We need our own safety lock for suspended work platforms, the kind that hang on building fronts. One goes on each end of the platform, above the hoist. A separate safety rope hangs next to the working rope and runs through the lock. If the working rope breaks, or that end sinks for any other reason (a hoist brake that creeps slowly counts too), the lock has to grab the safety rope by itself, without power. When the hoist lifts the end again it should let go by itself. Plan on 3,000 a year.

What it has to fit: both ropes are 8.3 mm, and crews run them until they're worn to 7.5. They're greasy, so count on a friction of 0.12 at best. The stirrup holds the lock on two M12 bolts that run front to back, 83 mm apart. The safety rope passes between them, 7 mm off the middle, on the side away from the working rope. The working rope enters the hoist 100 mm below the bolts and 105 mm from the safety rope; on some stirrups it's 93 mm, and one lock must suit both. Platforms travel at 10 m/min. One end weighs 200 kg empty and 630 kg fully loaded.

Targets: the safety rope runs free up to 3 degrees of tilt, which is everyday stuff, and is gripped before 10. After a rope break the end may drop 100 mm at most. Nothing yields at 1.5 times full load, and a shock of three times full load must be held without a break; we scrap the lock after that. Keep it under 100 mm front to back and under 7 kg, because one person bolts it on. It lives outdoors in rain and mortar dust, and it has to pass the EN 1808 tests before it carries people.

# The design

**What has to trip it**

Full load is 630 kg, or 6.2 kN. That gives 9.3 kN without yield and 18.6 kN as the shock. The trigger matters first. An overspeed governor would have to be set above the 10 m/min of normal travel, so a creeping brake would never trip it. The working rope itself is a better witness. If I let it lean on a roller, it holds the lock open while it is taut and plumb, and releases it when it breaks or when the end tilts.

So a sheave sits on a swinging arm, 129 mm from the arm's pivot, and the rope pushes it sideways. With the arm up, the sheave's centre is 406 mm above the hoist inlet, and the rope is pushed 17 mm out of line, a bend of 2.4 degrees. An empty end then gives 1,960 N x 0.042 = 82 N at the sheave. I estimate that about 50 N holds the arm up; the rig must confirm it. At full load, with this end standing high and the rope bent 8 degrees, the sheave sees 2 x 6,200 x sin 4° = 860 N.

The arm swings 45 degrees between stops, and I want a new rope bitten after 16. That moves the sheave 33 mm out and 15 mm down, so the tilt at the bite is atan((17 + 33) / 391), about 7 degrees at full load. An empty end bites at about 6, because its lightly loaded rope needs a bend of 1.5 degrees to give 50 N. A second axle hole in the arm puts the sheave 12 mm nearer the safety rope, for the 93 mm stirrups.

**Gripping a greasy rope**

A cam would be simple, but it presses the rope on a short patch. A sliding wedge spreads the grip, but thrusts outward on the body, which then has to be thick. I choose two long jaws carried by two parallel links. Each link holds both jaws, so the squeeze stays inside the links and the housing carries only the hanging load.

The links turn on pins 52 mm apart. In each link the two jaw centres are offset 11.5 mm along the rope and 7 mm across it. When the links turn down 28 degrees, the jaws part by 4.6 mm; when the rope drags them up, they close. At the bite the links stand at 14.5 degrees, and the jaws move 44.1 mm along the rope per radian and 9.4 mm together. The squeeze is therefore 4.7 times the load, and it grows with the load.

Flat jaws would need a rope friction of 1 / (2 x 4.7) = 0.106 before any pivot friction, too close to 0.12. An 82 degree vee in each jaw multiplies the flank pressure by 1 / sin 41°, and the need drops to 0.070. With pivot friction and a worn rope I estimate just under 0.10.

With vees 5 mm deep the channel passes 9.6 mm open and 6.6 mm shut. A new rope is caught with 2.6 mm of closing travel left, and a 7.5 mm rope with 1.4 mm. Shutting only to 7 mm would leave too little for a worn rope that flattens.

**The load path**

In the shock the squeeze is 4.7 x 18.6 = 87 kN. Spread over the 68 mm of jaw between the bells that is 1.3 kN per mm of rope. Each jaw has four boss ends of 14.85 mm, which take 22 kN each. Jaws and link cheeks are 42CrMo4, hardened. The boss roots get 2 mm radii, because the whole squeeze passes there. I estimate a local peak near 1,300 MPa against a yield of about 1,400, still to be tested.

The load hangs 44 mm to the side of the link pins, so the pins also see a couple of 18.6 x 44 / 52 = 15.7 kN. If the upper pin takes all the load as well, it carries 24.4 kN. On two 3 mm walls and 13.35 mm spigots that is 305 MPa of bearing. S355 allows about 530; mild steel S235 would allow about 350, too little if one wall takes two thirds of the load.

From the walls the load goes through two lug pins into two 12 mm lugs and the stirrup bolts. The arm carries none of it.

**A box that one person can lift**

A solid steel block of 200 x 130 x 44 mm weighs 9 kg before it is hollowed. Two drawn halves of 3 mm sheet come to about 1.5 kg. They meet at a middle seam and are screwed to the shoulders of the link pins and to the lug pins. The bottom end stays open for the lugs, and a 6 mm foot welded across them closes it, with a 0.5 mm gap for water.

Two belled, hardened guides with 9.5 mm throats stand in line with the open channel and take the everyday rubbing. A gripped rope shifts about 5 mm toward the arm, and the bells ease that bend.

**Arm, lever and spring**

Two 4 mm arm plates sit on squares at the ends of a 42CrMo4 shaft, outside the housing. Screw heads standing in their arc slots are the stops. Inside, a finger on the shaft presses the upper link down. It only pushes, so the arm can fall on after the links have stopped on the rope. A torsion spring of 3.8 mm wire pushes the inner jaw up the rope. A small roller on swinging plates keeps the working rope in the sheave's groove: 9.4 mm from groove root to roller, for an 8.3 mm rope.

**Making 3,000 a year**

- The housing halves are laser blanked, drawn, trimmed and pierced. That asks for 6 mm inside radii along the bottom, 24 mm outer corners, and holes made after the draw.
- Lugs, foot, arm plates, lever and cheeks are laser cut. The cheeks start as 10 mm plate and are faced to 8 mm, since their thickness sets the links' end play. Lever and arm plates get broached squares.
- Jaws are investment cast, then milled on bosses, vee and teeth, and hardened.
- Pins, bushes, spacers, rollers, shaft and sheave are turned, and the shaft's squares are milled.
- Keeper plates are punched, and the spring is formed on a wire machine.
- Hardened load parts and the spring get zinc flake, most other steel parts zinc.

I buy the sealed 6203 bearings, M8 screws, nuts and washers, and the 5 mm rivets.

**Putting it together**

The rear half lies flat with its shaft bush, stop screw and link pins. The riveted core of cheeks and jaws drops over the pins between spacers. Then come the slack spring and its pin, the shaft and the lever. The spring's long leg is wound back to let in the welded foot with lugs. The inlet guide goes in, and the front half closes everything. Arm plates and rollers follow outside.

**Check against the brief**

- Free to 3 degrees: missed with an empty end, to be tested with a full one. With an empty end the arm has come down about 7 degrees by then, and the channel still passes about 9.1 mm, 0.8 more than a new rope, but it has shifted about 2 mm toward the arm, so the outer jaw rubs on the rope. Fully open the clearance is 1.26 mm; play can take about 0.3 mm from either figure. Before release the axle holes and the finger must be changed together, so that the jaws stay clear of the rope to 3 degrees and still grip a worn one before 10, and the rig must show both. The 50 N that holds the arm up and the 860 N at the sheave will rise with that. The model doesn't have this change yet: its axle holes and finger are still the old ones.
- Gripped before 10 degrees: at about 6 to 7 with a new safety rope and 8 to 9 with a worn one, on either stirrup; to be tested on the real one. There is no adjuster except the spare hole.
- Drop under 100 mm: to be tested. The jaws need 10 mm of travel to the bite, and about 15 mm on a worn rope.
- Friction 0.12, ropes of 8.3 to 7.5 mm: met by estimate; flattening of the rope is to be tested.
- 1.5 times full load without yield: met by estimate, at about half the shock stresses.
- Three times full load: to be tested. Local yield at the boss roots starts near 20 kN, so the margin is thin, and if one wall takes two thirds of the load, it reaches its limit near 24 kN.
- Stirrup bolts and safety rope: met, the lugs have 13 mm holes for the M12 bolts, 83 mm apart, and the rope runs 7 mm off their middle, away from the arm.
- Front to back: met, 88 mm over the shaft's ends.
- Mass: met, 6.0 kg.
- Letting go when the hoist lifts: to be tested.
- Rain and dust: to be tested. Nothing is sealed except the bearings, so the pivots need grease.
- EN 1808: to be tested.

design.py (build123d, millimetres) builds the pieces and their assembly, and ends with product, the parts list, where each made piece names the folder of its shop programs. Its other words: bodies: what moves as one, the first standing still; joins: how the copies of a body hold; joints: a tree, each at 0 in the pose drawn; stops: copies that meet at the end of a range; loops: pins that close a linkage; couples: gears, screws, belts and cables; followers: pushed along until they touch; springs: their two ends; order: each copy with the way it comes from, and how far; show: about six seconds of the product at work; stands: false if it is held, hung or bolted down; mounted: what a wall, door or bench holds; part_of: the larger machine; carries: the load of its use; yearly: how many are made in a year; spec: the ratings, loads, sizes and flows of such a product.

FILE: design.py
"""Swing-arm anti-tilt safety lock for an 8.3 mm rope, 630 kg."""
from math import acos, asin, atan2, degrees, radians, tan

from build123d import *


# The lock's own axes: x down the safety rope from the inlet, y away from the arm, z out of the front face.
PLAY, LOOSE, EDGE = 0.2, 0.4, 0.5  # play at turned and punched faces; at laser-cut faces and in stacks; chamfers
RUNNING, PRESS = 0.15, 0.05  # off journals, pins and bosses, of which pressing, hardening and plating take half; on what is pressed in
UP = (Align.CENTER, Align.CENTER, Align.MIN)

# Standard parts
THREAD, PITCH, TAP_DRILL, TAP_DEPTH, CLEAR_D = 8, 1.25, 6.8, 16, 8.5  # M8
HEAD_D, WASHER_T, SPRING_WASHER_T, THIN_NUT_T = 13, 1.6, 2, 4
STOP_SCREW, SHORT_SCREW, KEEPER_SCREW, AXLE_SCREW = 8, 16, 60, 70  # lengths
BEARING_BORE, BEARING_RACE, BEARING_D, BEARING_W = 17, 24.4, 40, 12  # ball bearing 6203
BEARING_SEAT, BEARING_JOURNAL = BEARING_D - 0.015, BEARING_BORE - 0.02  # the turning outer ring is pressed in, the inner one slides
RIVET_D = 5

# Housing
LENGTH, WIDTH, FACE, WALL, CORNER_R, EDGE_R, SEAM = 200, 130, 22, 3, 24, 9, 0.5
INSIDE = FACE - WALL
ROPE_Y = 7
LINK_PIN, LINK_PITCH = Vector(21.5, 46.5), 52
LINK_PINS = [LINK_PIN, LINK_PIN + (LINK_PITCH, 0)]
LUG_PINS = [Vector(181, side * 41.5) for side in (1, -1)]
FRAME_PINS = LINK_PINS + LUG_PINS
PIVOT, STOP, SPRING_PIN = Vector(56, -40), Vector(23, -44), Vector(114.5, -40)
PIN_D, SPIGOT_D, SPACER_D = 17, 13.5, 22
PIN_END = FACE - PLAY  # short of the face, so that the screw clamps the wall
LUG_SHOULDER = INSIDE - 1  # short of the wall, so that the screws clamp spacers and lug
SPRING_PIN_D, SPRING_PIN_PROUD, MARK_D = 17, 1, 4
LABEL_AT, LABEL_SIZE = Vector(128, 7), (86, 70, 0.2)

# Rope guides
GUIDE_BORE, MOUTH_D = 9.5, 17  # the throat lies on the open jaws' axis and keeps the 8.3 mm rope off their teeth
INLET_D, INLET_TOP_D, INLET_LAND, INLET_H = 36, 19, 2, 9.5
NECK_D, FLANGE_D, FLANGE_T = 20, 25, 1.5
OUTLET_HEAD, OUTLET_TAIL, UNDERCUT_D, UNDERCUT_W = 5, 7, 19.4, 1.2

# Lugs and foot
LUG_W, LUG_T, LUG_REACH, LUG_EYE, BOLT_HOLE = 36, 12, 78, 57, 13  # clearance hole for the stirrup's M12 bolts
FOOT_END, FOOT_T, DRAIN = 198.5, 6, 0.5

# Arm; its x runs from the pivot to the axle
ARM_ANGLE, ARM_LENGTH, SWING, PLATE_T, ARM_Z = 241.5, 129, 45, 4, 23
ARM_FACE = ARM_Z + PLATE_T
STOP_ON_ARM = (STOP - PIVOT).rotate(Axis.Z, -ARM_ANGLE)
ARM_OUTLINE = [((0, 0), 23), (STOP_ON_ARM, 19.5), ((118, -2.5), 23), ((108, 5), 20.5)]
SPARE_HOLE, SLOT_W = (121.5, -10.5), 15
AXLE = PIVOT + Vector(ARM_LENGTH, 0).rotate(Axis.Z, ARM_ANGLE)

# Shaft and release lever
SHAFT_D, SHAFT_SQUARE, JOURNAL_D, SEAT_D, SEAT_SQUARE, SQUARE_PLAY = 22, 18, 17, 15.3, 11, 0.1
HUB_CORNER, SEAT_CORNER = 2.5, 0.3  # radii in the broached squares
STUD_END = 44
RELIEF_D, RELIEF_W = 6.4, 2.5
BUSH_D, COLLAR_D, COLLAR_T = 21, 26, 5.5
LEVER_T, LEVER_Z, LEVER_ANGLE = 5, 8.2, -65.5  # in the front cheek's plane, over the jaws and under the stop nut; the angle is from the arm
LEVER_OUTLINE = [((0, 0), 16), ((28, -10), -13), ((44, 0), 4), ((22, 5), 14)]  # hub, throat, tip, back
SHOULDER, BUSH_END, SEAT_END = INSIDE - COLLAR_T - PLAY, ARM_Z - LOOSE - INSIDE, ARM_FACE - LOOSE

# Sheave and keeper
SHEAVE_D, SHEAVE_W, VEE, GROOVE_R = 84, 28, 32, 5  # groove for the 8.3 mm working rope
SHEAVE_WEB_D = 35
KEEPER_LENGTH, KEEPER_W, KEEPER_Z = 55, 27, 17
SLEEVE_D, KEEPER_EYE = 12, 12.5
SPOOL_D, BARREL_D, SPOOL_RIM = 26, 23, 1.5

# Jaws and links, drawn shut, face on face
JAW_L, JAW_DEPTH, JAW_W, JAW_CORNER = 78, 20, 14, 2
VEE_ANGLE, VEE_DEPTH = 82, 5  # the vees wedge the 8.3 mm safety rope; they pass 9.6 open and 6.6 shut
ROOT_D, ROOT_DEPTH, BELL_L, BELL_DEPTH = 3, 6, 5, 1
NOTCHES, NOTCH_PITCH, NOTCH_DEPTH = 13, 5, 0.8  # conical notches that leave teeth on both flanks
BOSS_D, BOSS_BACK, BOSS_OFFSET = 15, 3.5, 11.5  # the offset along the rope makes the grip; with the vees it locks itself from a rope friction of 0.09
BOSS_ROOT = 2  # the radius at the bosses' roots, which bear the whole squeeze
GRIP, TAIL, TAIL_D = Vector(3.5, -46.5), Vector(20, -8), 10  # from the link pin
BOSSES = [GRIP + side * Vector(BOSS_OFFSET / 2, BOSS_BACK) for side in (-1, 1)]
CHEEK_T, CHEEK_WAIST = 8, 9
CHEEK_PLATE = 10  # faced on both sides, since the cheeks' thickness sets the links' end play
CHEEK_OUTLINE = [((0, 0), 13.5), ((4, -50), 20), ((2.5, -72), 4), ((11, -43), 17), (TAIL, 8)]  # eye, inner ring, toe, outer ring, tail
CHEEK_Z = JAW_W / 2 + EDGE
LOBE_CHAMFER = JAW_W / 2 + BOSS_ROOT - CHEEK_Z  # clears the radii at the bosses' roots
CHEEK_FACE = CHEEK_Z + CHEEK_T

# Torsion spring, of DH wire, stress relieved
WIRE, COIL_R, COIL_PITCH, COILS, MANDREL_D = 3.8, 14, 4.2, 5, 22
POST_LEG, JAW_LEG, PRELOAD = 66, 18, 25
BEND_R, KINK, KINK_L, NOSE_ARC = 8, 45, 4, 70  # the jaw's leg ends in a round nose


def angle_of(v):
    return degrees(atan2(v.Y, v.X))


# One leg of the spring lies on a lug spacer; the nose of the other pushes the inner jaw's lower end squarely up the rope.
TO_POST = LUG_PINS[1] - SPRING_PIN
POST_LEG_ANGLE = angle_of(TO_POST) + degrees(asin((COIL_R + (WIRE + SPACER_D) / 2) / TO_POST.length))
NOSE = Vector(JAW_LEG, COIL_R + BEND_R) + Vector(KINK_L, -2 * BEND_R).rotate(Axis.Z, KINK)  # its centre, x along the leg
JAW_END = (LINK_PIN + BOSSES[0]).X + (LINK_PITCH + JAW_L) / 2
JAW_LEG_ANGLE = degrees(acos((JAW_END + BEND_R + WIRE / 2 - SPRING_PIN.X) / NOSE.length)) - angle_of(NOSE)
WOUND = 360 * COILS + 180 + POST_LEG_ANGLE - JAW_LEG_ANGLE
COIL_END = Pos(Z=COIL_PITCH * WOUND / 360) * Rot(Z=-90 - WOUND)
SPRING_Z = CHEEK_Z - PLAY - WIRE / 2 - COIL_END.position.Z

TO_LUG = LUG_PINS[1] + (LUG_REACH - LUG_W / 2, 0) - AXLE
TILT = angle_of(TO_LUG) + degrees(asin((SHEAVE_D - LUG_W) / 2 / TO_LUG.length))
LOCK = Pos(0, 0, SHEAVE_D / 2 - AXLE.rotate(Axis.Z, -TILT).Y) * Rot(90, 0, -TILT)
KEEPER_ANGLE = 180 + TILT + degrees(asin((SHEAVE_D - KEEPER_W) / 2 / KEEPER_LENGTH))


def band(circles):
    """The face inside a band laid round circles (centre, radius), listed anticlockwise; a negative radius makes a hollow."""
    spans = []
    for (a, ra), (b, rb) in zip(circles, circles[1:] + circles[:1]):
        way = Vector(b) - Vector(a)
        out = way.normalized().rotate(Axis.Z, -degrees(acos((ra - rb) / way.length)))
        spans.append((Vector(a) + out * ra, Vector(b) + out * rb))
    with BuildLine() as outline:
        for (start, end), (following, _) in zip(spans, spans[1:] + spans[:1]):
            Line(start, end)
            TangentArc(end, following, tangent=end - start)
    return Face(outline.wire())


def turned(*outline):
    """A solid of revolution about z, from (radius, z) corners."""
    with BuildPart() as piece:
        with BuildSketch(Plane.XZ):
            Polygon(*outline, align=None)
        revolve(axis=Axis.Z)
    return piece.part


def ring(outside, bore, length, edge=0):
    with BuildPart() as piece:
        Cylinder(outside / 2, length, align=UP)
        if edge:
            chamfer(piece.edges().filter_by(GeomType.CIRCLE), edge)
        Hole(bore / 2)
    return piece.part


def pan(inset):
    """The housing's drawn shape, open toward the lugs; inset 0 is the outside."""
    with BuildPart() as shape:
        with Locations((inset, 0, SEAM / 2)):
            Box(LENGTH - inset, WIDTH - 2 * inset, FACE - inset - SEAM / 2, align=(Align.MIN, Align.CENTER, Align.MIN))
        fillet(shape.edges().filter_by(Axis.Z).group_by(Axis.X)[0], CORNER_R - inset)
        fillet(shape.edges().group_by(Axis.Z)[-1].sort_by(Axis.X)[:-1], EDGE_R - inset)
    return shape.part


HOUSING_HOLES = [*((at, SPIGOT_D) for at in FRAME_PINS), (PIVOT, BUSH_D), (STOP, THREAD + PLAY), (SPRING_PIN, SPRING_PIN_D)]


def make_front_housing():
    with BuildPart() as half:
        add(pan(0))
        add(pan(WALL), mode=Mode.SUBTRACT)
        for at, d in HOUSING_HOLES:
            with Locations(at):
                Hole(d / 2)
        with BuildSketch(Plane.YZ), Locations((ROPE_Y, 0)):  # half of the inlet bush's seat
            Circle(NECK_D / 2)
        extrude(amount=WALL, mode=Mode.SUBTRACT)
    return half.part


def make_rear_housing():
    return mirror(make_front_housing(), Plane.XY)


def make_label():
    with BuildPart() as label:
        Box(*LABEL_SIZE, align=UP)
    return label.part


def guide(*outside):
    """A rope guide, from (radius, z) corners downward; its bore is one curve from mouth to mouth."""
    top, bottom = outside[0][1], outside[-1][1]
    with BuildPart() as piece:
        with BuildSketch(Plane.XZ):
            with BuildLine():
                wall = Polyline((MOUTH_D / 2, top), *outside, (MOUTH_D / 2, bottom))
                ThreePointArc(wall @ 1, (GUIDE_BORE / 2, (top + bottom) / 2), wall @ 0)
            make_face()
        revolve(axis=Axis.Z)
    return piece.part


def make_inlet_bush():
    neck, under = (NECK_D - PLAY) / 2, -WALL - LOOSE
    return guide((INLET_TOP_D / 2, INLET_H), (INLET_D / 2, INLET_LAND), (INLET_D / 2, 0), (neck, 0), (neck, under),
                 (FLANGE_D / 2, under), (FLANGE_D / 2, under - FLANGE_T))


def make_outlet_bush():  # its ground seat is pressed into the foot
    seat = (NECK_D + PRESS) / 2
    return guide((FLANGE_D / 2, OUTLET_HEAD), (FLANGE_D / 2, 0), (UNDERCUT_D / 2, 0), (UNDERCUT_D / 2, -UNDERCUT_W), (seat, -UNDERCUT_W),
                 (seat, EDGE - OUTLET_TAIL), (seat - EDGE / 2, -OUTLET_TAIL))


def make_lug():
    with BuildPart() as lug:
        with BuildSketch():
            with Locations(((LUG_REACH - LUG_W / 2) / 2, 0)):
                SlotOverall(LUG_REACH + LUG_W / 2, LUG_W)
            Circle((PIN_D + PLAY) / 2, mode=Mode.SUBTRACT)
            with Locations((LUG_EYE, 0)):
                Circle(BOLT_HOLE / 2, mode=Mode.SUBTRACT)
        extrude(amount=LUG_T / 2, both=True)
    return lug.part


def make_foot():  # welded across both lugs; it shuts the housing's end and carries the outlet
    with BuildPart() as foot:
        with BuildSketch():
            RectangleRounded(2 * (INSIDE - DRAIN), WIDTH - 2 * (WALL + DRAIN), EDGE_R - WALL)
            with GridLocations(0, 2 * LUG_PINS[0].Y + LUG_W, 1, 2):  # the lugs lie against the floors of two notches
                Rectangle(LUG_T + PLAY, 2 * LUG_W, mode=Mode.SUBTRACT)
            with Locations((0, ROPE_Y)):
                Circle(NECK_D / 2, mode=Mode.SUBTRACT)
        extrude(amount=FOOT_T)
    return foot.part


def post(shoulder):
    """A pin with a spigot in each wall, tapped M8 from both ends."""
    with BuildPart() as piece:
        Cylinder((PIN_D - RUNNING) / 2, 2 * shoulder)
        Cylinder((SPIGOT_D - RUNNING) / 2, 2 * PIN_END)
        Hole(TAP_DRILL / 2)
        with Locations(Plane.XY.offset(PIN_END), Plane.YX.offset(PIN_END)):
            Hole(THREAD / 2, TAP_DEPTH)
    return piece.part


def make_frame_pin():  # a link turns on it, greased
    return post(INSIDE)


def make_lug_pin():
    return post(LUG_SHOULDER)


def make_spring_pin():  # pressed into the rear wall; the front wall slips over it
    end = FACE + SPRING_PIN_PROUD
    with BuildPart() as pin:
        Cylinder((SPRING_PIN_D - PLAY) / 2, end, align=UP)
        Cylinder((SPRING_PIN_D + PRESS) / 2, end, align=(Align.CENTER, Align.CENTER, Align.MAX))
        with Locations((0, 0, -INSIDE)):
            Cylinder(MANDREL_D / 2, 2 * INSIDE - LOOSE, align=UP)
        chamfer([face.edge() for face in pin.faces().filter_by(Plane.XY) if not face.inner_wires()], EDGE)
        with Locations(Plane.XY.offset(end), Plane.YX.offset(end)):  # centre marks
            Cone(0, MARK_D / 2, MARK_D / 2, align=(Align.CENTER, Align.CENTER, Align.MAX), mode=Mode.SUBTRACT)
    return pin.part


def make_link_spacer():
    return ring(SPACER_D, PIN_D, INSIDE - CHEEK_FACE - LOOSE, EDGE)


def make_lug_spacer():
    return ring(SPACER_D, PIN_D, INSIDE - LUG_T / 2)


def make_link_cheek():
    with BuildPart() as cheek:
        with BuildSketch():
            add(band(CHEEK_OUTLINE))
            with Locations(GRIP):
                SlotCenterPoint((0, 0), BOSSES[1] - GRIP, CHEEK_WAIST, mode=Mode.SUBTRACT)
        extrude(amount=CHEEK_T)
        Hole(PIN_D / 2)
        with Locations(BOSSES), Locations(Plane.XY.offset(CHEEK_T), Plane.YX):  # one bored lobe for each jaw's boss; either face may lie toward the jaws
            CounterSinkHole(BOSS_D / 2, BOSS_D / 2 + LOBE_CHAMFER, counter_sink_angle=90)
        with Locations(TAIL):
            Hole((RIVET_D + PLAY) / 2)
    return cheek.part


def make_tail_sleeve():  # riveted between two cheeks
    return ring(TAIL_D, RIVET_D + PLAY, 2 * CHEEK_Z)


def jaw_blank(stock=0):
    """A jaw without its groove, its face in y = 0; the casting has stock on sides and bosses."""
    with BuildPart() as blank:
        with BuildSketch() as outline:
            Rectangle(JAW_L, JAW_DEPTH, align=(Align.CENTER, Align.MAX))
            fillet(outline.vertices().group_by(Axis.Y)[0], JAW_CORNER)
        extrude(amount=JAW_W / 2 + stock, both=True)
        with Locations((0, -BOSS_BACK)), GridLocations(LINK_PITCH, 0, 2, 1):
            Cylinder((BOSS_D - RUNNING) / 2 + stock, 2 * CHEEK_FACE)
        split(bisect_by=Plane.XZ)
        roots = blank.edges().filter_by(GeomType.CIRCLE).filter_by_position(Axis.Z, -CHEEK_Z - stock, CHEEK_Z + stock)
        fillet([edge for edge in roots if edge.radius > JAW_CORNER + EDGE], BOSS_ROOT)
    return blank.part


def make_jaw():
    flank, notch = tan(radians(VEE_ANGLE / 2)), VEE_DEPTH + NOTCH_DEPTH
    with BuildPart() as jaw:
        add(jaw_blank())
        for x, bell in ((-JAW_L / 2, BELL_DEPTH), (BELL_L - JAW_L / 2, 0), (JAW_L / 2 - BELL_L, 0), (JAW_L / 2, BELL_DEPTH)):
            with BuildSketch(Plane.YZ.offset(x)), Locations((-VEE_DEPTH - bell, 0)):  # the vee, belled at both ends
                Polygon((0, 0), (JAW_W, -JAW_W * flank), (JAW_W, JAW_W * flank), align=None)
        loft(ruled=True, mode=Mode.SUBTRACT)
        with Locations(Plane.XZ), GridLocations(NOTCH_PITCH, 0, NOTCHES, 1):
            Cone(notch * flank, 0, notch, align=UP, mode=Mode.SUBTRACT)
        with BuildSketch(Plane.YZ):  # a round root
            SlotOverall(2 * ROOT_DEPTH, ROOT_D)
        extrude(amount=JAW_L, both=True, mode=Mode.SUBTRACT)
    return jaw.part


def make_torsion_spring():
    with BuildLine() as jaw_leg:
        straight = Line((0, COIL_R), (JAW_LEG, COIL_R))
        kink = JernArc(straight @ 1, straight % 1, BEND_R, KINK)
        straight = PolarLine(kink @ 1, KINK_L, KINK)
        JernArc(straight @ 1, straight % 1, BEND_R, -NOSE_ARC)
    with BuildPart() as spring:
        with BuildLine() as path:
            leg = Line((COIL_R, POST_LEG), (COIL_R, 0))
            for k in range(COILS + 1):
                Helix(COIL_PITCH, COIL_PITCH * min(1, WOUND / 360 - k), COIL_R, center=(0, 0, k * COIL_PITCH), lefthand=True)
            add(COIL_END * jaw_leg.wire())
        with BuildSketch(leg ^ 0):
            Circle(WIRE / 2)
        sweep(path=path.wire())
    return spring.part


def make_arm_shaft():
    journal, seat = (JOURNAL_D - RUNNING) / 2, (SEAT_D - SQUARE_PLAY) / 2
    half = [(SHAFT_D / 2, SHOULDER), (journal, SHOULDER), (journal, ARM_Z), (seat, ARM_Z), (seat, SEAT_END), (RELIEF_D / 2, SEAT_END),
            (RELIEF_D / 2, SEAT_END + RELIEF_W), (THREAD / 2, SEAT_END + RELIEF_W), (THREAD / 2, STUD_END - 1), (THREAD / 2 - 1, STUD_END), (0, STUD_END)]
    with BuildPart() as shaft:
        add(turned(*[(r, -z) for r, z in reversed(half)], *half))
        for across, low, high in ((SEAT_SQUARE, -ARM_FACE, -ARM_Z), (SEAT_SQUARE, ARM_Z, ARM_FACE), (SHAFT_SQUARE, LEVER_Z, SHOULDER)):
            with BuildSketch(Plane.XY.offset(low)):  # squares for the arm plates and the lever
                Circle(SHAFT_D)
                Rectangle(across - SQUARE_PLAY, across - SQUARE_PLAY, mode=Mode.SUBTRACT)
            extrude(amount=high - low, mode=Mode.SUBTRACT)
    return shaft.part


def make_shaft_bush():  # pressed into the wall from inside
    bore, seat = JOURNAL_D / 2, (BUSH_D + PRESS) / 2
    return turned((bore, EDGE - COLLAR_T), (bore + EDGE, -COLLAR_T), (COLLAR_D / 2, -COLLAR_T), (COLLAR_D / 2, 0),
                  (seat, 0), (seat, BUSH_END - EDGE), (seat - EDGE / 2, BUSH_END), (bore, BUSH_END))


def make_release_lever():
    with BuildPart() as lever:
        with BuildSketch():
            add(band(LEVER_OUTLINE), rotation=LEVER_ANGLE)
            RectangleRounded(SHAFT_SQUARE, SHAFT_SQUARE, HUB_CORNER, mode=Mode.SUBTRACT)
        extrude(amount=LEVER_T)
    return lever.part


def make_arm_plate():
    reach = STOP_ON_ARM.length
    inset = degrees((SLOT_W - HEAD_D) / 2 / reach)  # the slot's ends meet the stop screw's head
    with BuildPart() as plate:
        with BuildSketch():
            add(band(ARM_OUTLINE))
            RectangleRounded(SEAT_SQUARE, SEAT_SQUARE, SEAT_CORNER, mode=Mode.SUBTRACT)
            with BuildLine(mode=Mode.PRIVATE):
                track = CenterArc((0, 0), reach, angle_of(STOP_ON_ARM) + inset, SWING - 2 * inset)
            SlotArc(track, SLOT_W, mode=Mode.SUBTRACT)
            with Locations((ARM_LENGTH, 0), SPARE_HOLE):
                Circle(CLEAR_D / 2, mode=Mode.SUBTRACT)
        extrude(amount=PLATE_T)
    return plate.part


def make_sheave():
    rim, side = SHEAVE_D / 2, SHEAVE_W / 2
    with BuildPart() as sheave:
        Cylinder(rim, SHEAVE_W)
        chamfer(sheave.edges().filter_by(GeomType.CIRCLE), EDGE)
        with BuildSketch(Plane.XZ) as groove:  # a 90 degree vee with a round root
            Polygon((VEE, 0), (VEE + side, -side), (VEE + side, side), align=None)
            fillet(groove.vertices().sort_by(Axis.X)[0], GROOVE_R)
        revolve(axis=Axis.Z, mode=Mode.SUBTRACT)
        with Locations(Plane.XY.offset(side), Plane.YX.offset(side)):
            CounterBoreHole(SHEAVE_WEB_D / 2, BEARING_SEAT / 2, BEARING_W)
    return sheave.part


def make_axle_spacer():  # carries a bearing and a keeper plate; the two meet in the middle and leave the bearings unclamped
    journal, seat, side, end = BEARING_JOURNAL / 2, (SLEEVE_D - PLAY) / 2, SHEAVE_W / 2 + PLAY, ARM_Z - WASHER_T
    return turned((CLEAR_D / 2, 0), (journal - EDGE, 0), (journal, EDGE), (journal, side), (SPACER_D / 2, side), (SPACER_D / 2, KEEPER_Z - PLAY),
                  (seat, KEEPER_Z - PLAY), (seat, end), (CLEAR_D / 2, end))


def make_keeper_plate():
    with BuildPart() as plate:
        with BuildSketch():
            with Locations((KEEPER_LENGTH / 2, 0)):
                SlotCenterToCenter(KEEPER_LENGTH, KEEPER_W)
            Circle(KEEPER_EYE / 2, mode=Mode.SUBTRACT)
            with Locations((KEEPER_LENGTH, 0)):
                Circle(CLEAR_D / 2, mode=Mode.SUBTRACT)
        extrude(amount=PLATE_T)
    return plate.part


def make_keeper_sleeve():
    return ring(SLEEVE_D - PLAY, CLEAR_D, 2 * KEEPER_Z)


def make_keeper_roller():
    side = KEEPER_Z - PLAY
    with BuildPart() as roller:
        with BuildSketch(Plane.XZ):
            Rectangle(SPOOL_D / 2, 2 * side, align=(Align.MIN, Align.CENTER))
            with Locations((SPOOL_D / 2, 0)):
                SlotOverall(2 * (side - SPOOL_RIM), SPOOL_D - BARREL_D, rotation=90, mode=Mode.SUBTRACT)
        revolve(axis=Axis.Z)
        Hole(SLEEVE_D / 2)
    return roller.part


def make_screw(length):  # ISO 4762
    with BuildPart() as screw:
        add(turned((0, -length), (3.4, -length), (THREAD / 2, 0.6 - length), (THREAD / 2, 0), (HEAD_D / 2, 0), (HEAD_D / 2, 7.2), (5.8, 8), (0, 8)))
        with BuildSketch(Plane.XY.offset(8)):
            RegularPolygon(3, 6, major_radius=False)
        extrude(amount=-4.4, mode=Mode.SUBTRACT)
    return screw.part


def make_lock_nut():  # ISO 7040
    with BuildPart() as nut:
        with BuildSketch():
            RegularPolygon(6.5, 6, major_radius=False)
        extrude(amount=9.2)
        add(turned((4, 0), (6.5, 0), (7.5, 0.8), (7.5, 6), (6.5, 6.8), (6.1, 6.8), (6.1, 8.4), (5.2, 9.2), (4, 9.2)), mode=Mode.INTERSECT)
    return nut.part

def make_thin_nut():  # ISO 4035
    with BuildPart() as nut:
        with BuildSketch():
            RegularPolygon(6.5, 6, major_radius=False)
        extrude(amount=THIN_NUT_T)
        add(turned((4, 0), (6.5, 0), (7.5, 0.8), (7.5, THIN_NUT_T - 0.8), (6.5, THIN_NUT_T), (4, THIN_NUT_T)), mode=Mode.INTERSECT)
    return nut.part


def make_washer():  # ISO 7089
    return ring(16, 8.4, WASHER_T)


def make_spring_washer():  # DIN 127 B, pressed flat
    with BuildPart() as washer:
        add(ring(14.8, 8.2, SPRING_WASHER_T))
        Box(HEAD_D, 0.8, 3 * SPRING_WASHER_T, align=(Align.MIN, Align.CENTER, Align.CENTER), mode=Mode.SUBTRACT)
    return washer.part


def make_rivet():  # as set
    with BuildPart() as rivet:
        with BuildSketch(Plane.XZ):
            with BuildLine():
                RadiusArc((0, 3), (4.4, 0), 4.75)
                Polyline((4.4, 0), (RIVET_D / 2, 0), (RIVET_D / 2, -CHEEK_FACE), (0, -CHEEK_FACE), (0, 3))
            make_face()
        revolve(axis=Axis.Z)
        mirror(about=Plane.XY.offset(-CHEEK_FACE))
    return rivet.part


ARM = LOCK * Pos(PIVOT) * Rot(Z=ARM_ANGLE)
HUB = LOCK * Pos(AXLE)
KEEPER = HUB * Rot(Z=KEEPER_ANGLE)
SPOOL = KEEPER * Pos(KEEPER_LENGTH, 0)
SPRING = LOCK * Pos(SPRING_PIN + (0, 0, SPRING_Z)) * Rot(Z=POST_LEG_ANGLE - 90)
LINKS = [LOCK * Pos(at) for at in LINK_PINS]
FRONT, REAR = Location(), Rot(X=180)
SIDES = (FRONT, REAR)
JAW_AT = [LINKS[0] * Pos(boss + (LINK_PITCH / 2, 0)) * Rot(Z=turn) * Pos(0, BOSS_BACK) for boss, turn in zip(BOSSES, (0, 180))]
WALL_SEATS = [LOCK * Pos(at) * side * Pos(Z=FACE) for side in SIDES for at in FRAME_PINS]
AXLE_SEATS = [HUB * side * Pos(Z=ARM_FACE) for side in SIDES]
SPOOL_SEATS = [SPOOL * side * Pos(Z=KEEPER_Z + PLATE_T) for side in SIDES]
PIVOT_SEATS = [ARM * side * Pos(Z=ARM_FACE) for side in SIDES]
ON_WASHER, ON_BOTH = Pos(Z=WASHER_T), Pos(Z=WASHER_T + SPRING_WASHER_T)
ALONG_ROPE = Rot(Y=-90)

if __name__ == "__main__":
    lug, cheek, jaw, arm_plate, keeper_plate = make_lug(), make_link_cheek(), make_jaw(), make_arm_plate(), make_keeper_plate()
    screw, nut, washer, spring_washer = make_screw(SHORT_SCREW), make_lock_nut(), make_washer(), make_spring_washer()
    assembly = Compound(children=[
        LOCK * make_front_housing(),  # Front housing-1
        LOCK * make_rear_housing(),  # Rear housing-1
        LOCK * Pos(LABEL_AT + (0, 0, FACE)) * make_label(),  # Label-1
        LOCK * Pos(-LOOSE / 2, ROPE_Y) * ALONG_ROPE * make_inlet_bush(),  # Inlet bush-1
        LOCK * Pos(FOOT_END, 0) * ALONG_ROPE * make_foot(),  # Foot-1
        LOCK * Pos(FOOT_END - FOOT_T, ROPE_Y) * ALONG_ROPE * make_outlet_bush(),  # Outlet bush-1
        *[LOCK * Pos(at) * lug for at in LUG_PINS],  # Lug
        *[LOCK * Pos(at) * side * Pos(Z=LUG_T / 2) * make_lug_spacer() for side in SIDES for at in LUG_PINS],  # Lug spacer
        *[LOCK * Pos(at) * make_lug_pin() for at in LUG_PINS],  # Lug pin
        *[link * make_frame_pin() for link in LINKS],  # Frame pin
        LOCK * Pos(SPRING_PIN) * make_spring_pin(),  # Spring pin-1
        SPRING * make_torsion_spring(),  # Torsion spring-1
        *[link * side * Pos(Z=CHEEK_FACE + LOOSE / 2) * make_link_spacer() for side in SIDES for link in LINKS],  # Link spacer
        *[link * Pos(Z=z) * cheek for z in (CHEEK_Z, -CHEEK_FACE) for link in LINKS],  # Link cheek
        *[link * Pos(TAIL - (0, 0, CHEEK_Z)) * make_tail_sleeve() for link in LINKS],  # Tail sleeve
        *[link * Pos(TAIL + (0, 0, CHEEK_FACE)) * make_rivet() for link in LINKS],  # Rivet
        *[place * jaw for place in JAW_AT],  # Jaw
        *[ARM * side * Pos(Z=INSIDE) * make_shaft_bush() for side in SIDES],  # Shaft bush
        ARM * make_arm_shaft(),  # Arm shaft-1
        ARM * Pos(Z=LEVER_Z) * make_release_lever(),  # Release lever-1
        *[ARM * Pos(Z=z) * arm_plate for z in (ARM_Z, -ARM_FACE)],  # Arm plate
        HUB * make_sheave(),  # Sheave-1
        *[HUB * side * Pos(Z=SHEAVE_W / 2 - BEARING_W) * ring(BEARING_D, BEARING_RACE + PLAY, BEARING_W) for side in SIDES],  # Bearing outer ring
        *[HUB * side * Pos(Z=SHEAVE_W / 2 - BEARING_W) * ring(BEARING_RACE, BEARING_BORE, BEARING_W) for side in SIDES],  # Bearing inner ring
        *[HUB * side * make_axle_spacer() for side in SIDES],  # Axle spacer
        *[KEEPER * Pos(Z=z) * keeper_plate for z in (KEEPER_Z, -KEEPER_Z - PLATE_T)],  # Keeper plate
        SPOOL * Pos(Z=-KEEPER_Z) * make_keeper_sleeve(),  # Keeper sleeve-1
        SPOOL * make_keeper_roller(),  # Keeper roller-1
        *[seat * washer for seat in WALL_SEATS + PIVOT_SEATS + AXLE_SEATS + SPOOL_SEATS],  # Washer
        *[HUB * side * Pos(Z=ARM_Z - WASHER_T) * washer for side in SIDES],  # Washer
        *[seat * ON_WASHER * spring_washer for seat in WALL_SEATS + [AXLE_SEATS[0], SPOOL_SEATS[0]]],  # Spring washer
        *[seat * ON_BOTH * screw for seat in WALL_SEATS],  # Housing screw
        *[LOCK * Pos(STOP) * side * Pos(Z=FACE) * make_screw(STOP_SCREW) for side in SIDES],  # Stop screw
        *[LOCK * Pos(STOP) * side * Pos(Z=INSIDE - THIN_NUT_T) * make_thin_nut() for side in SIDES],  # Stop nut
        AXLE_SEATS[0] * ON_BOTH * make_screw(AXLE_SCREW),  # Axle screw-1
        SPOOL_SEATS[0] * ON_BOTH * make_screw(KEEPER_SCREW),  # Keeper screw-1
        *[seat * ON_WASHER * nut for seat in PIVOT_SEATS + [AXLE_SEATS[1], SPOOL_SEATS[1]]],  # Lock nut
    ])


def spot(place, *point):
    return list((place * Pos(*point)).position)


def way(*vector):
    return list((LOCK * Pos(*vector)).position - LOCK.position)


def copies(name, *numbers):
    return [f"{name}-{n}" for n in numbers]


def put(names, side=1, travel=60):
    return {"put": [names] if isinstance(names, str) else names, "from": way(0, 0, side), "travel": travel}


def hinge(name, on, moves, place, sense=1, **more):
    return {"name": name, "type": "hinge", "on": on, "moves": moves, "at": spot(place, 0, 0, 0), "axis": way(0, 0, sense), **more}


def made(name, material, finish="zinc steel", **more):
    return {name: {"folder": name.lower().replace(" ", "_"), "material": material, "finish": finish, **more}}


S235, S355 = "mild steel S235", "structural steel S355"
TURNING, C45, ALLOY = "free-cutting steel 11SMnPb30", "steel C45", "alloy steel 42CrMo4"
RATED = 6200  # newtons: 630 kg
ARREST = 3 * RATED  # the shock of a fall
LINK_SWING = 28.5  # the raised arm turns the links 28 degrees; the jaws bite at 14.5, when it has fallen 16

product = {
    "name": "Swing-arm anti-tilt safety lock",
    "yearly": 3000,
    "pieces": {
        **made("Front housing", S355), **made("Rear housing", S355), **made("Foot", S235),
        **made("Label", "PVC", "#e6d200 plastic"),
        **made("Inlet bush", C45), **made("Outlet bush", C45),
        **made("Lug", S355), **made("Lug spacer", TURNING), **made("Link spacer", TURNING),
        **made("Frame pin", ALLOY), **made("Lug pin", ALLOY), **made("Spring pin", TURNING),
        **made("Torsion spring", "spring steel"),
        **made("Link cheek", ALLOY), **made("Tail sleeve", TURNING), **made("Jaw", ALLOY),
        **made("Shaft bush", "phosphor bronze", "bronze"), **made("Arm shaft", ALLOY),
        **made("Release lever", C45),
        **made("Arm plate", S355), **made("Keeper plate", S235),
        **made("Sheave", C45), **made("Axle spacer", TURNING), **made("Keeper sleeve", TURNING), **made("Keeper roller", C45),
        "Bearing outer ring": {"bought": "BEARING 6203"},  # the sealed kind, 2RS
        "Bearing inner ring": {"bought": "BEARING 6203"},
        "Rivet": {"bought": f"RIVET {RIVET_D}x{2 * CHEEK_FACE:g}"},  # named by its grip; it is bought 1.5 d longer, with one head, and set in the core
        "Washer": {"bought": "ISO7089 M8", "finish": "zinc steel"},
        "Spring washer": {"bought": "spring washer DIN 127 B8", "material": "spring steel", "finish": "zinc steel", "grams": 1.6},
        "Housing screw": {"bought": f"ISO4762 M8x{SHORT_SCREW}", "finish": "zinc steel"},
        "Stop screw": {"bought": f"ISO4762 M8x{STOP_SCREW}", "finish": "zinc steel"},
        "Stop nut": {"bought": "ISO4035 M8", "finish": "zinc steel"},
        "Axle screw": {"bought": f"ISO4762 M8x{AXLE_SCREW}", "finish": "zinc steel"},
        "Keeper screw": {"bought": f"ISO4762 M8x{KEEPER_SCREW}", "finish": "zinc steel"},
        "Lock nut": {"bought": "ISO7040 M8", "finish": "zinc steel"},
    },
    "bodies": {
        "frame": [],
        "arm": ["Arm shaft-1", "Release lever-1", "Axle screw-1", "Spring washer-9", *copies("Arm plate", 1, 2), *copies("Axle spacer", 1, 2),
                *copies("Bearing inner ring", 1, 2), *copies("Washer", 9, 10, 11, 12, 15, 16), *copies("Lock nut", 1, 2, 3)],
        "sheave": ["Sheave-1", *copies("Bearing outer ring", 1, 2)],
        "keeper": ["Keeper sleeve-1", "Keeper screw-1", "Spring washer-10", "Lock nut-4", *copies("Keeper plate", 1, 2), *copies("Washer", 13, 14)],
        "keeper roller": ["Keeper roller-1"],
        "upper link": ["Tail sleeve-1", "Rivet-1", *copies("Link cheek", 1, 3)],
        "lower link": ["Tail sleeve-2", "Rivet-2", *copies("Link cheek", 2, 4)],
        "inner jaw": ["Jaw-1"],
        "outer jaw": ["Jaw-2"],
    },
    "joins": [["Shaft bush-1", "Front housing-1", "press"], ["Shaft bush-2", "Rear housing-1", "press"], ["Label-1", "Front housing-1", "glue"],
              ["Outlet bush-1", "Foot-1", "press"], ["Spring pin-1", "Rear housing-1", "press"], *[[outer, "Sheave-1", "press"] for outer in copies("Bearing outer ring", 1, 2)],
              *[[lug, "Foot-1", "weld"] for lug in copies("Lug", 1, 2)],  # 4 mm MAG fillets along both faces of each lug, in a jig
              *[[f"Stop screw-{n}", f"Stop nut-{n}", "glue"] for n in (1, 2)]],  # thread locker: these heads have no washers
    "joints": [
        hinge("lift", "frame", "arm", ARM, -1, range=[0, SWING], holds_by="load"),  # the working rope holds it up
        hinge("upper link", "frame", "upper link", LINKS[0], range=[0, LINK_SWING]),
        hinge("lower link", "frame", "lower link", LINKS[1], range=[0, LINK_SWING]),
        hinge("inner jaw", "upper link", "inner jaw", LINKS[0] * Pos(BOSSES[0]), range=[-LINK_SWING, 0]),
        hinge("outer jaw", "upper link", "outer jaw", LINKS[0] * Pos(BOSSES[1]), range=[-LINK_SWING, 0]),
        hinge("sheave", "arm", "sheave", HUB),
        hinge("keeper", "arm", "keeper", HUB, slack=True),  # it hangs loose against the working rope
        hinge("keeper roller", "keeper", "keeper roller", SPOOL),
    ],
    "stops": [*[{"joint": "lift", "at": end, "between": ["Arm plate-1", "Stop screw-1"]} for end in (0, SWING)],  # on both sides
              {"joint": "upper link", "at": 0, "between": copies("Jaw", 1, 2)}],  # only without a rope
    "followers": [{"joint": "upper link", "between": ["Link cheek-1", "Release lever-1"], "toward": -1}],
    "couples": [{"follows": body, "drive": "upper link", "ratio": ratio, "between": pair} for body, ratio, pair in (  # the parallelograms' ratios, by the bosses in their lobes
        ("lower link", 1, ["Link cheek-2", "Jaw-1"]), ("inner jaw", -1, ["Jaw-1", "Link cheek-2"]), ("outer jaw", -1, ["Jaw-2", "Link cheek-2"]))],
    "loops": [{"between": [body, "lower link"], "at": spot(LINKS[1], *boss), "axis": way(0, 0, 1)} for body, boss in zip(("inner jaw", "outer jaw"), BOSSES)],
    "springs": [{"copy": "Torsion spring-1", "from": ["frame", spot(SPRING, COIL_R, POST_LEG, 0)],  # its moving leg presses and slides on the jaw's end
                 "to": ["inner jaw", spot(SPRING * COIL_END * Pos(NOSE) * Rot(Z=KINK - NOSE_ARC), 0, BEND_R, 0)]}],
    "order": [
        put("Rear housing-1"), put("Shaft bush-2"), put("Stop nut-2"), put("Stop screw-2", -1), put(copies("Frame pin", 1, 2)),
        put(copies("Washer", 5, 6), -1), put(copies("Spring washer", 5, 6), -1), put(copies("Housing screw", 5, 6), -1),
        put(copies("Link spacer", 3, 4)),
        {"group": "core", "steps": [put(copies("Link cheek", 3, 4)), put("Jaw-1"), put(["Jaw-2", *copies("Tail sleeve", 1, 2)]),
                                    put(copies("Link cheek", 1, 2)), put(copies("Rivet", 1, 2))]},
        put("@core"), put(copies("Link spacer", 1, 2)),
        {"put": ["Torsion spring-1"], "path": [way(15, 0, 0), way(0, 0, 60)]}, put("Spring pin-1"),  # the spring is still slack; it is wound to let the foot in
        put("Arm shaft-1", travel=90), put("Release lever-1"),
        {"group": "foot", "steps": [
            put("Foot-1"), {"put": copies("Lug", 1, 2), "from": way(1, 0, 0), "travel": 50}, {"put": ["Outlet bush-1"], "from": way(-1, 0, 0), "travel": 50},
            put(copies("Lug pin", 1, 2)), put(copies("Lug spacer", 1, 2)), put(copies("Lug spacer", 3, 4), -1)]},
        put("@foot"), put(copies("Washer", 7, 8), -1), put(copies("Spring washer", 7, 8), -1), put(copies("Housing screw", 7, 8), -1),
        put("Inlet bush-1"),
        {"group": "cover", "steps": [put("Front housing-1"), put("Shaft bush-1", -1), put("Stop nut-1", -1), put("Stop screw-1")]}, put("@cover"),
        put(copies("Washer", 1, 2, 3, 4)), put(copies("Spring washer", 1, 2, 3, 4)), put(copies("Housing screw", 1, 2, 3, 4)),
        put("Arm plate-2", -1), put("Washer-10", -1), put("Lock nut-2", -1), put("Washer-16"),
        {"group": "rollers", "steps": [
            put("Sheave-1"), put(["Bearing outer ring-1", "Bearing inner ring-1"]), put(["Bearing outer ring-2", "Bearing inner ring-2"], -1),
            put("Axle spacer-1"), put("Axle spacer-2", -1), put("Keeper plate-2", -1), put("Keeper sleeve-1"), put("Keeper roller-1"), put("Keeper plate-1"),
            put("Washer-13"), put("Spring washer-10"), put("Keeper screw-1", travel=90), put("Washer-14", -1), put("Lock nut-4", -1)]},
        put("@rollers"), put("Washer-15"), put("Arm plate-1"), put(copies("Washer", 9, 11)), put(["Lock nut-1", "Spring washer-9"]),
        put("Axle screw-1", travel=90), put("Washer-12", -1), put("Lock nut-3", -1), put("Label-1"),
    ],
    "show": [{"move": {"lift": SWING, "keeper": 20}, "seconds": 1.5}, {"move": {"sheave": 540, "keeper roller": -1320}, "seconds": 2.5, "steady": True},
             {"move": {"lift": 0, "keeper": 0}, "seconds": 0.5}, {"move": {"lift": SWING}, "seconds": 1}, {"move": {"lift": 0}, "seconds": 0.5}],
    "carries": [{"on": copies("Jaw", 1, 2), "newtons": RATED, "way": way(-1, 0, 0)}],  # the safety rope's pull
    "spec": {"grams": 6000,
             "loads": [{"joint": "lift", "newtons": 860},  # the loaded working rope: it is rigged to bend 2.4 degrees over the sheave, and bends 8 when this end stands high
                       *[{"on": jaw, "newtons": ARREST / 2, "way": way(-1, 0, 0)} for jaw in copies("Jaw", 1, 2)]],
             "work": [{"drive": "lift", "by": "arm", "out": "upper link", "travel": 28}]},  # the working rope drives it, not a person
    "stands": False, "mounted": copies("Lug", 1, 2), "part_of": "suspended platform",
}
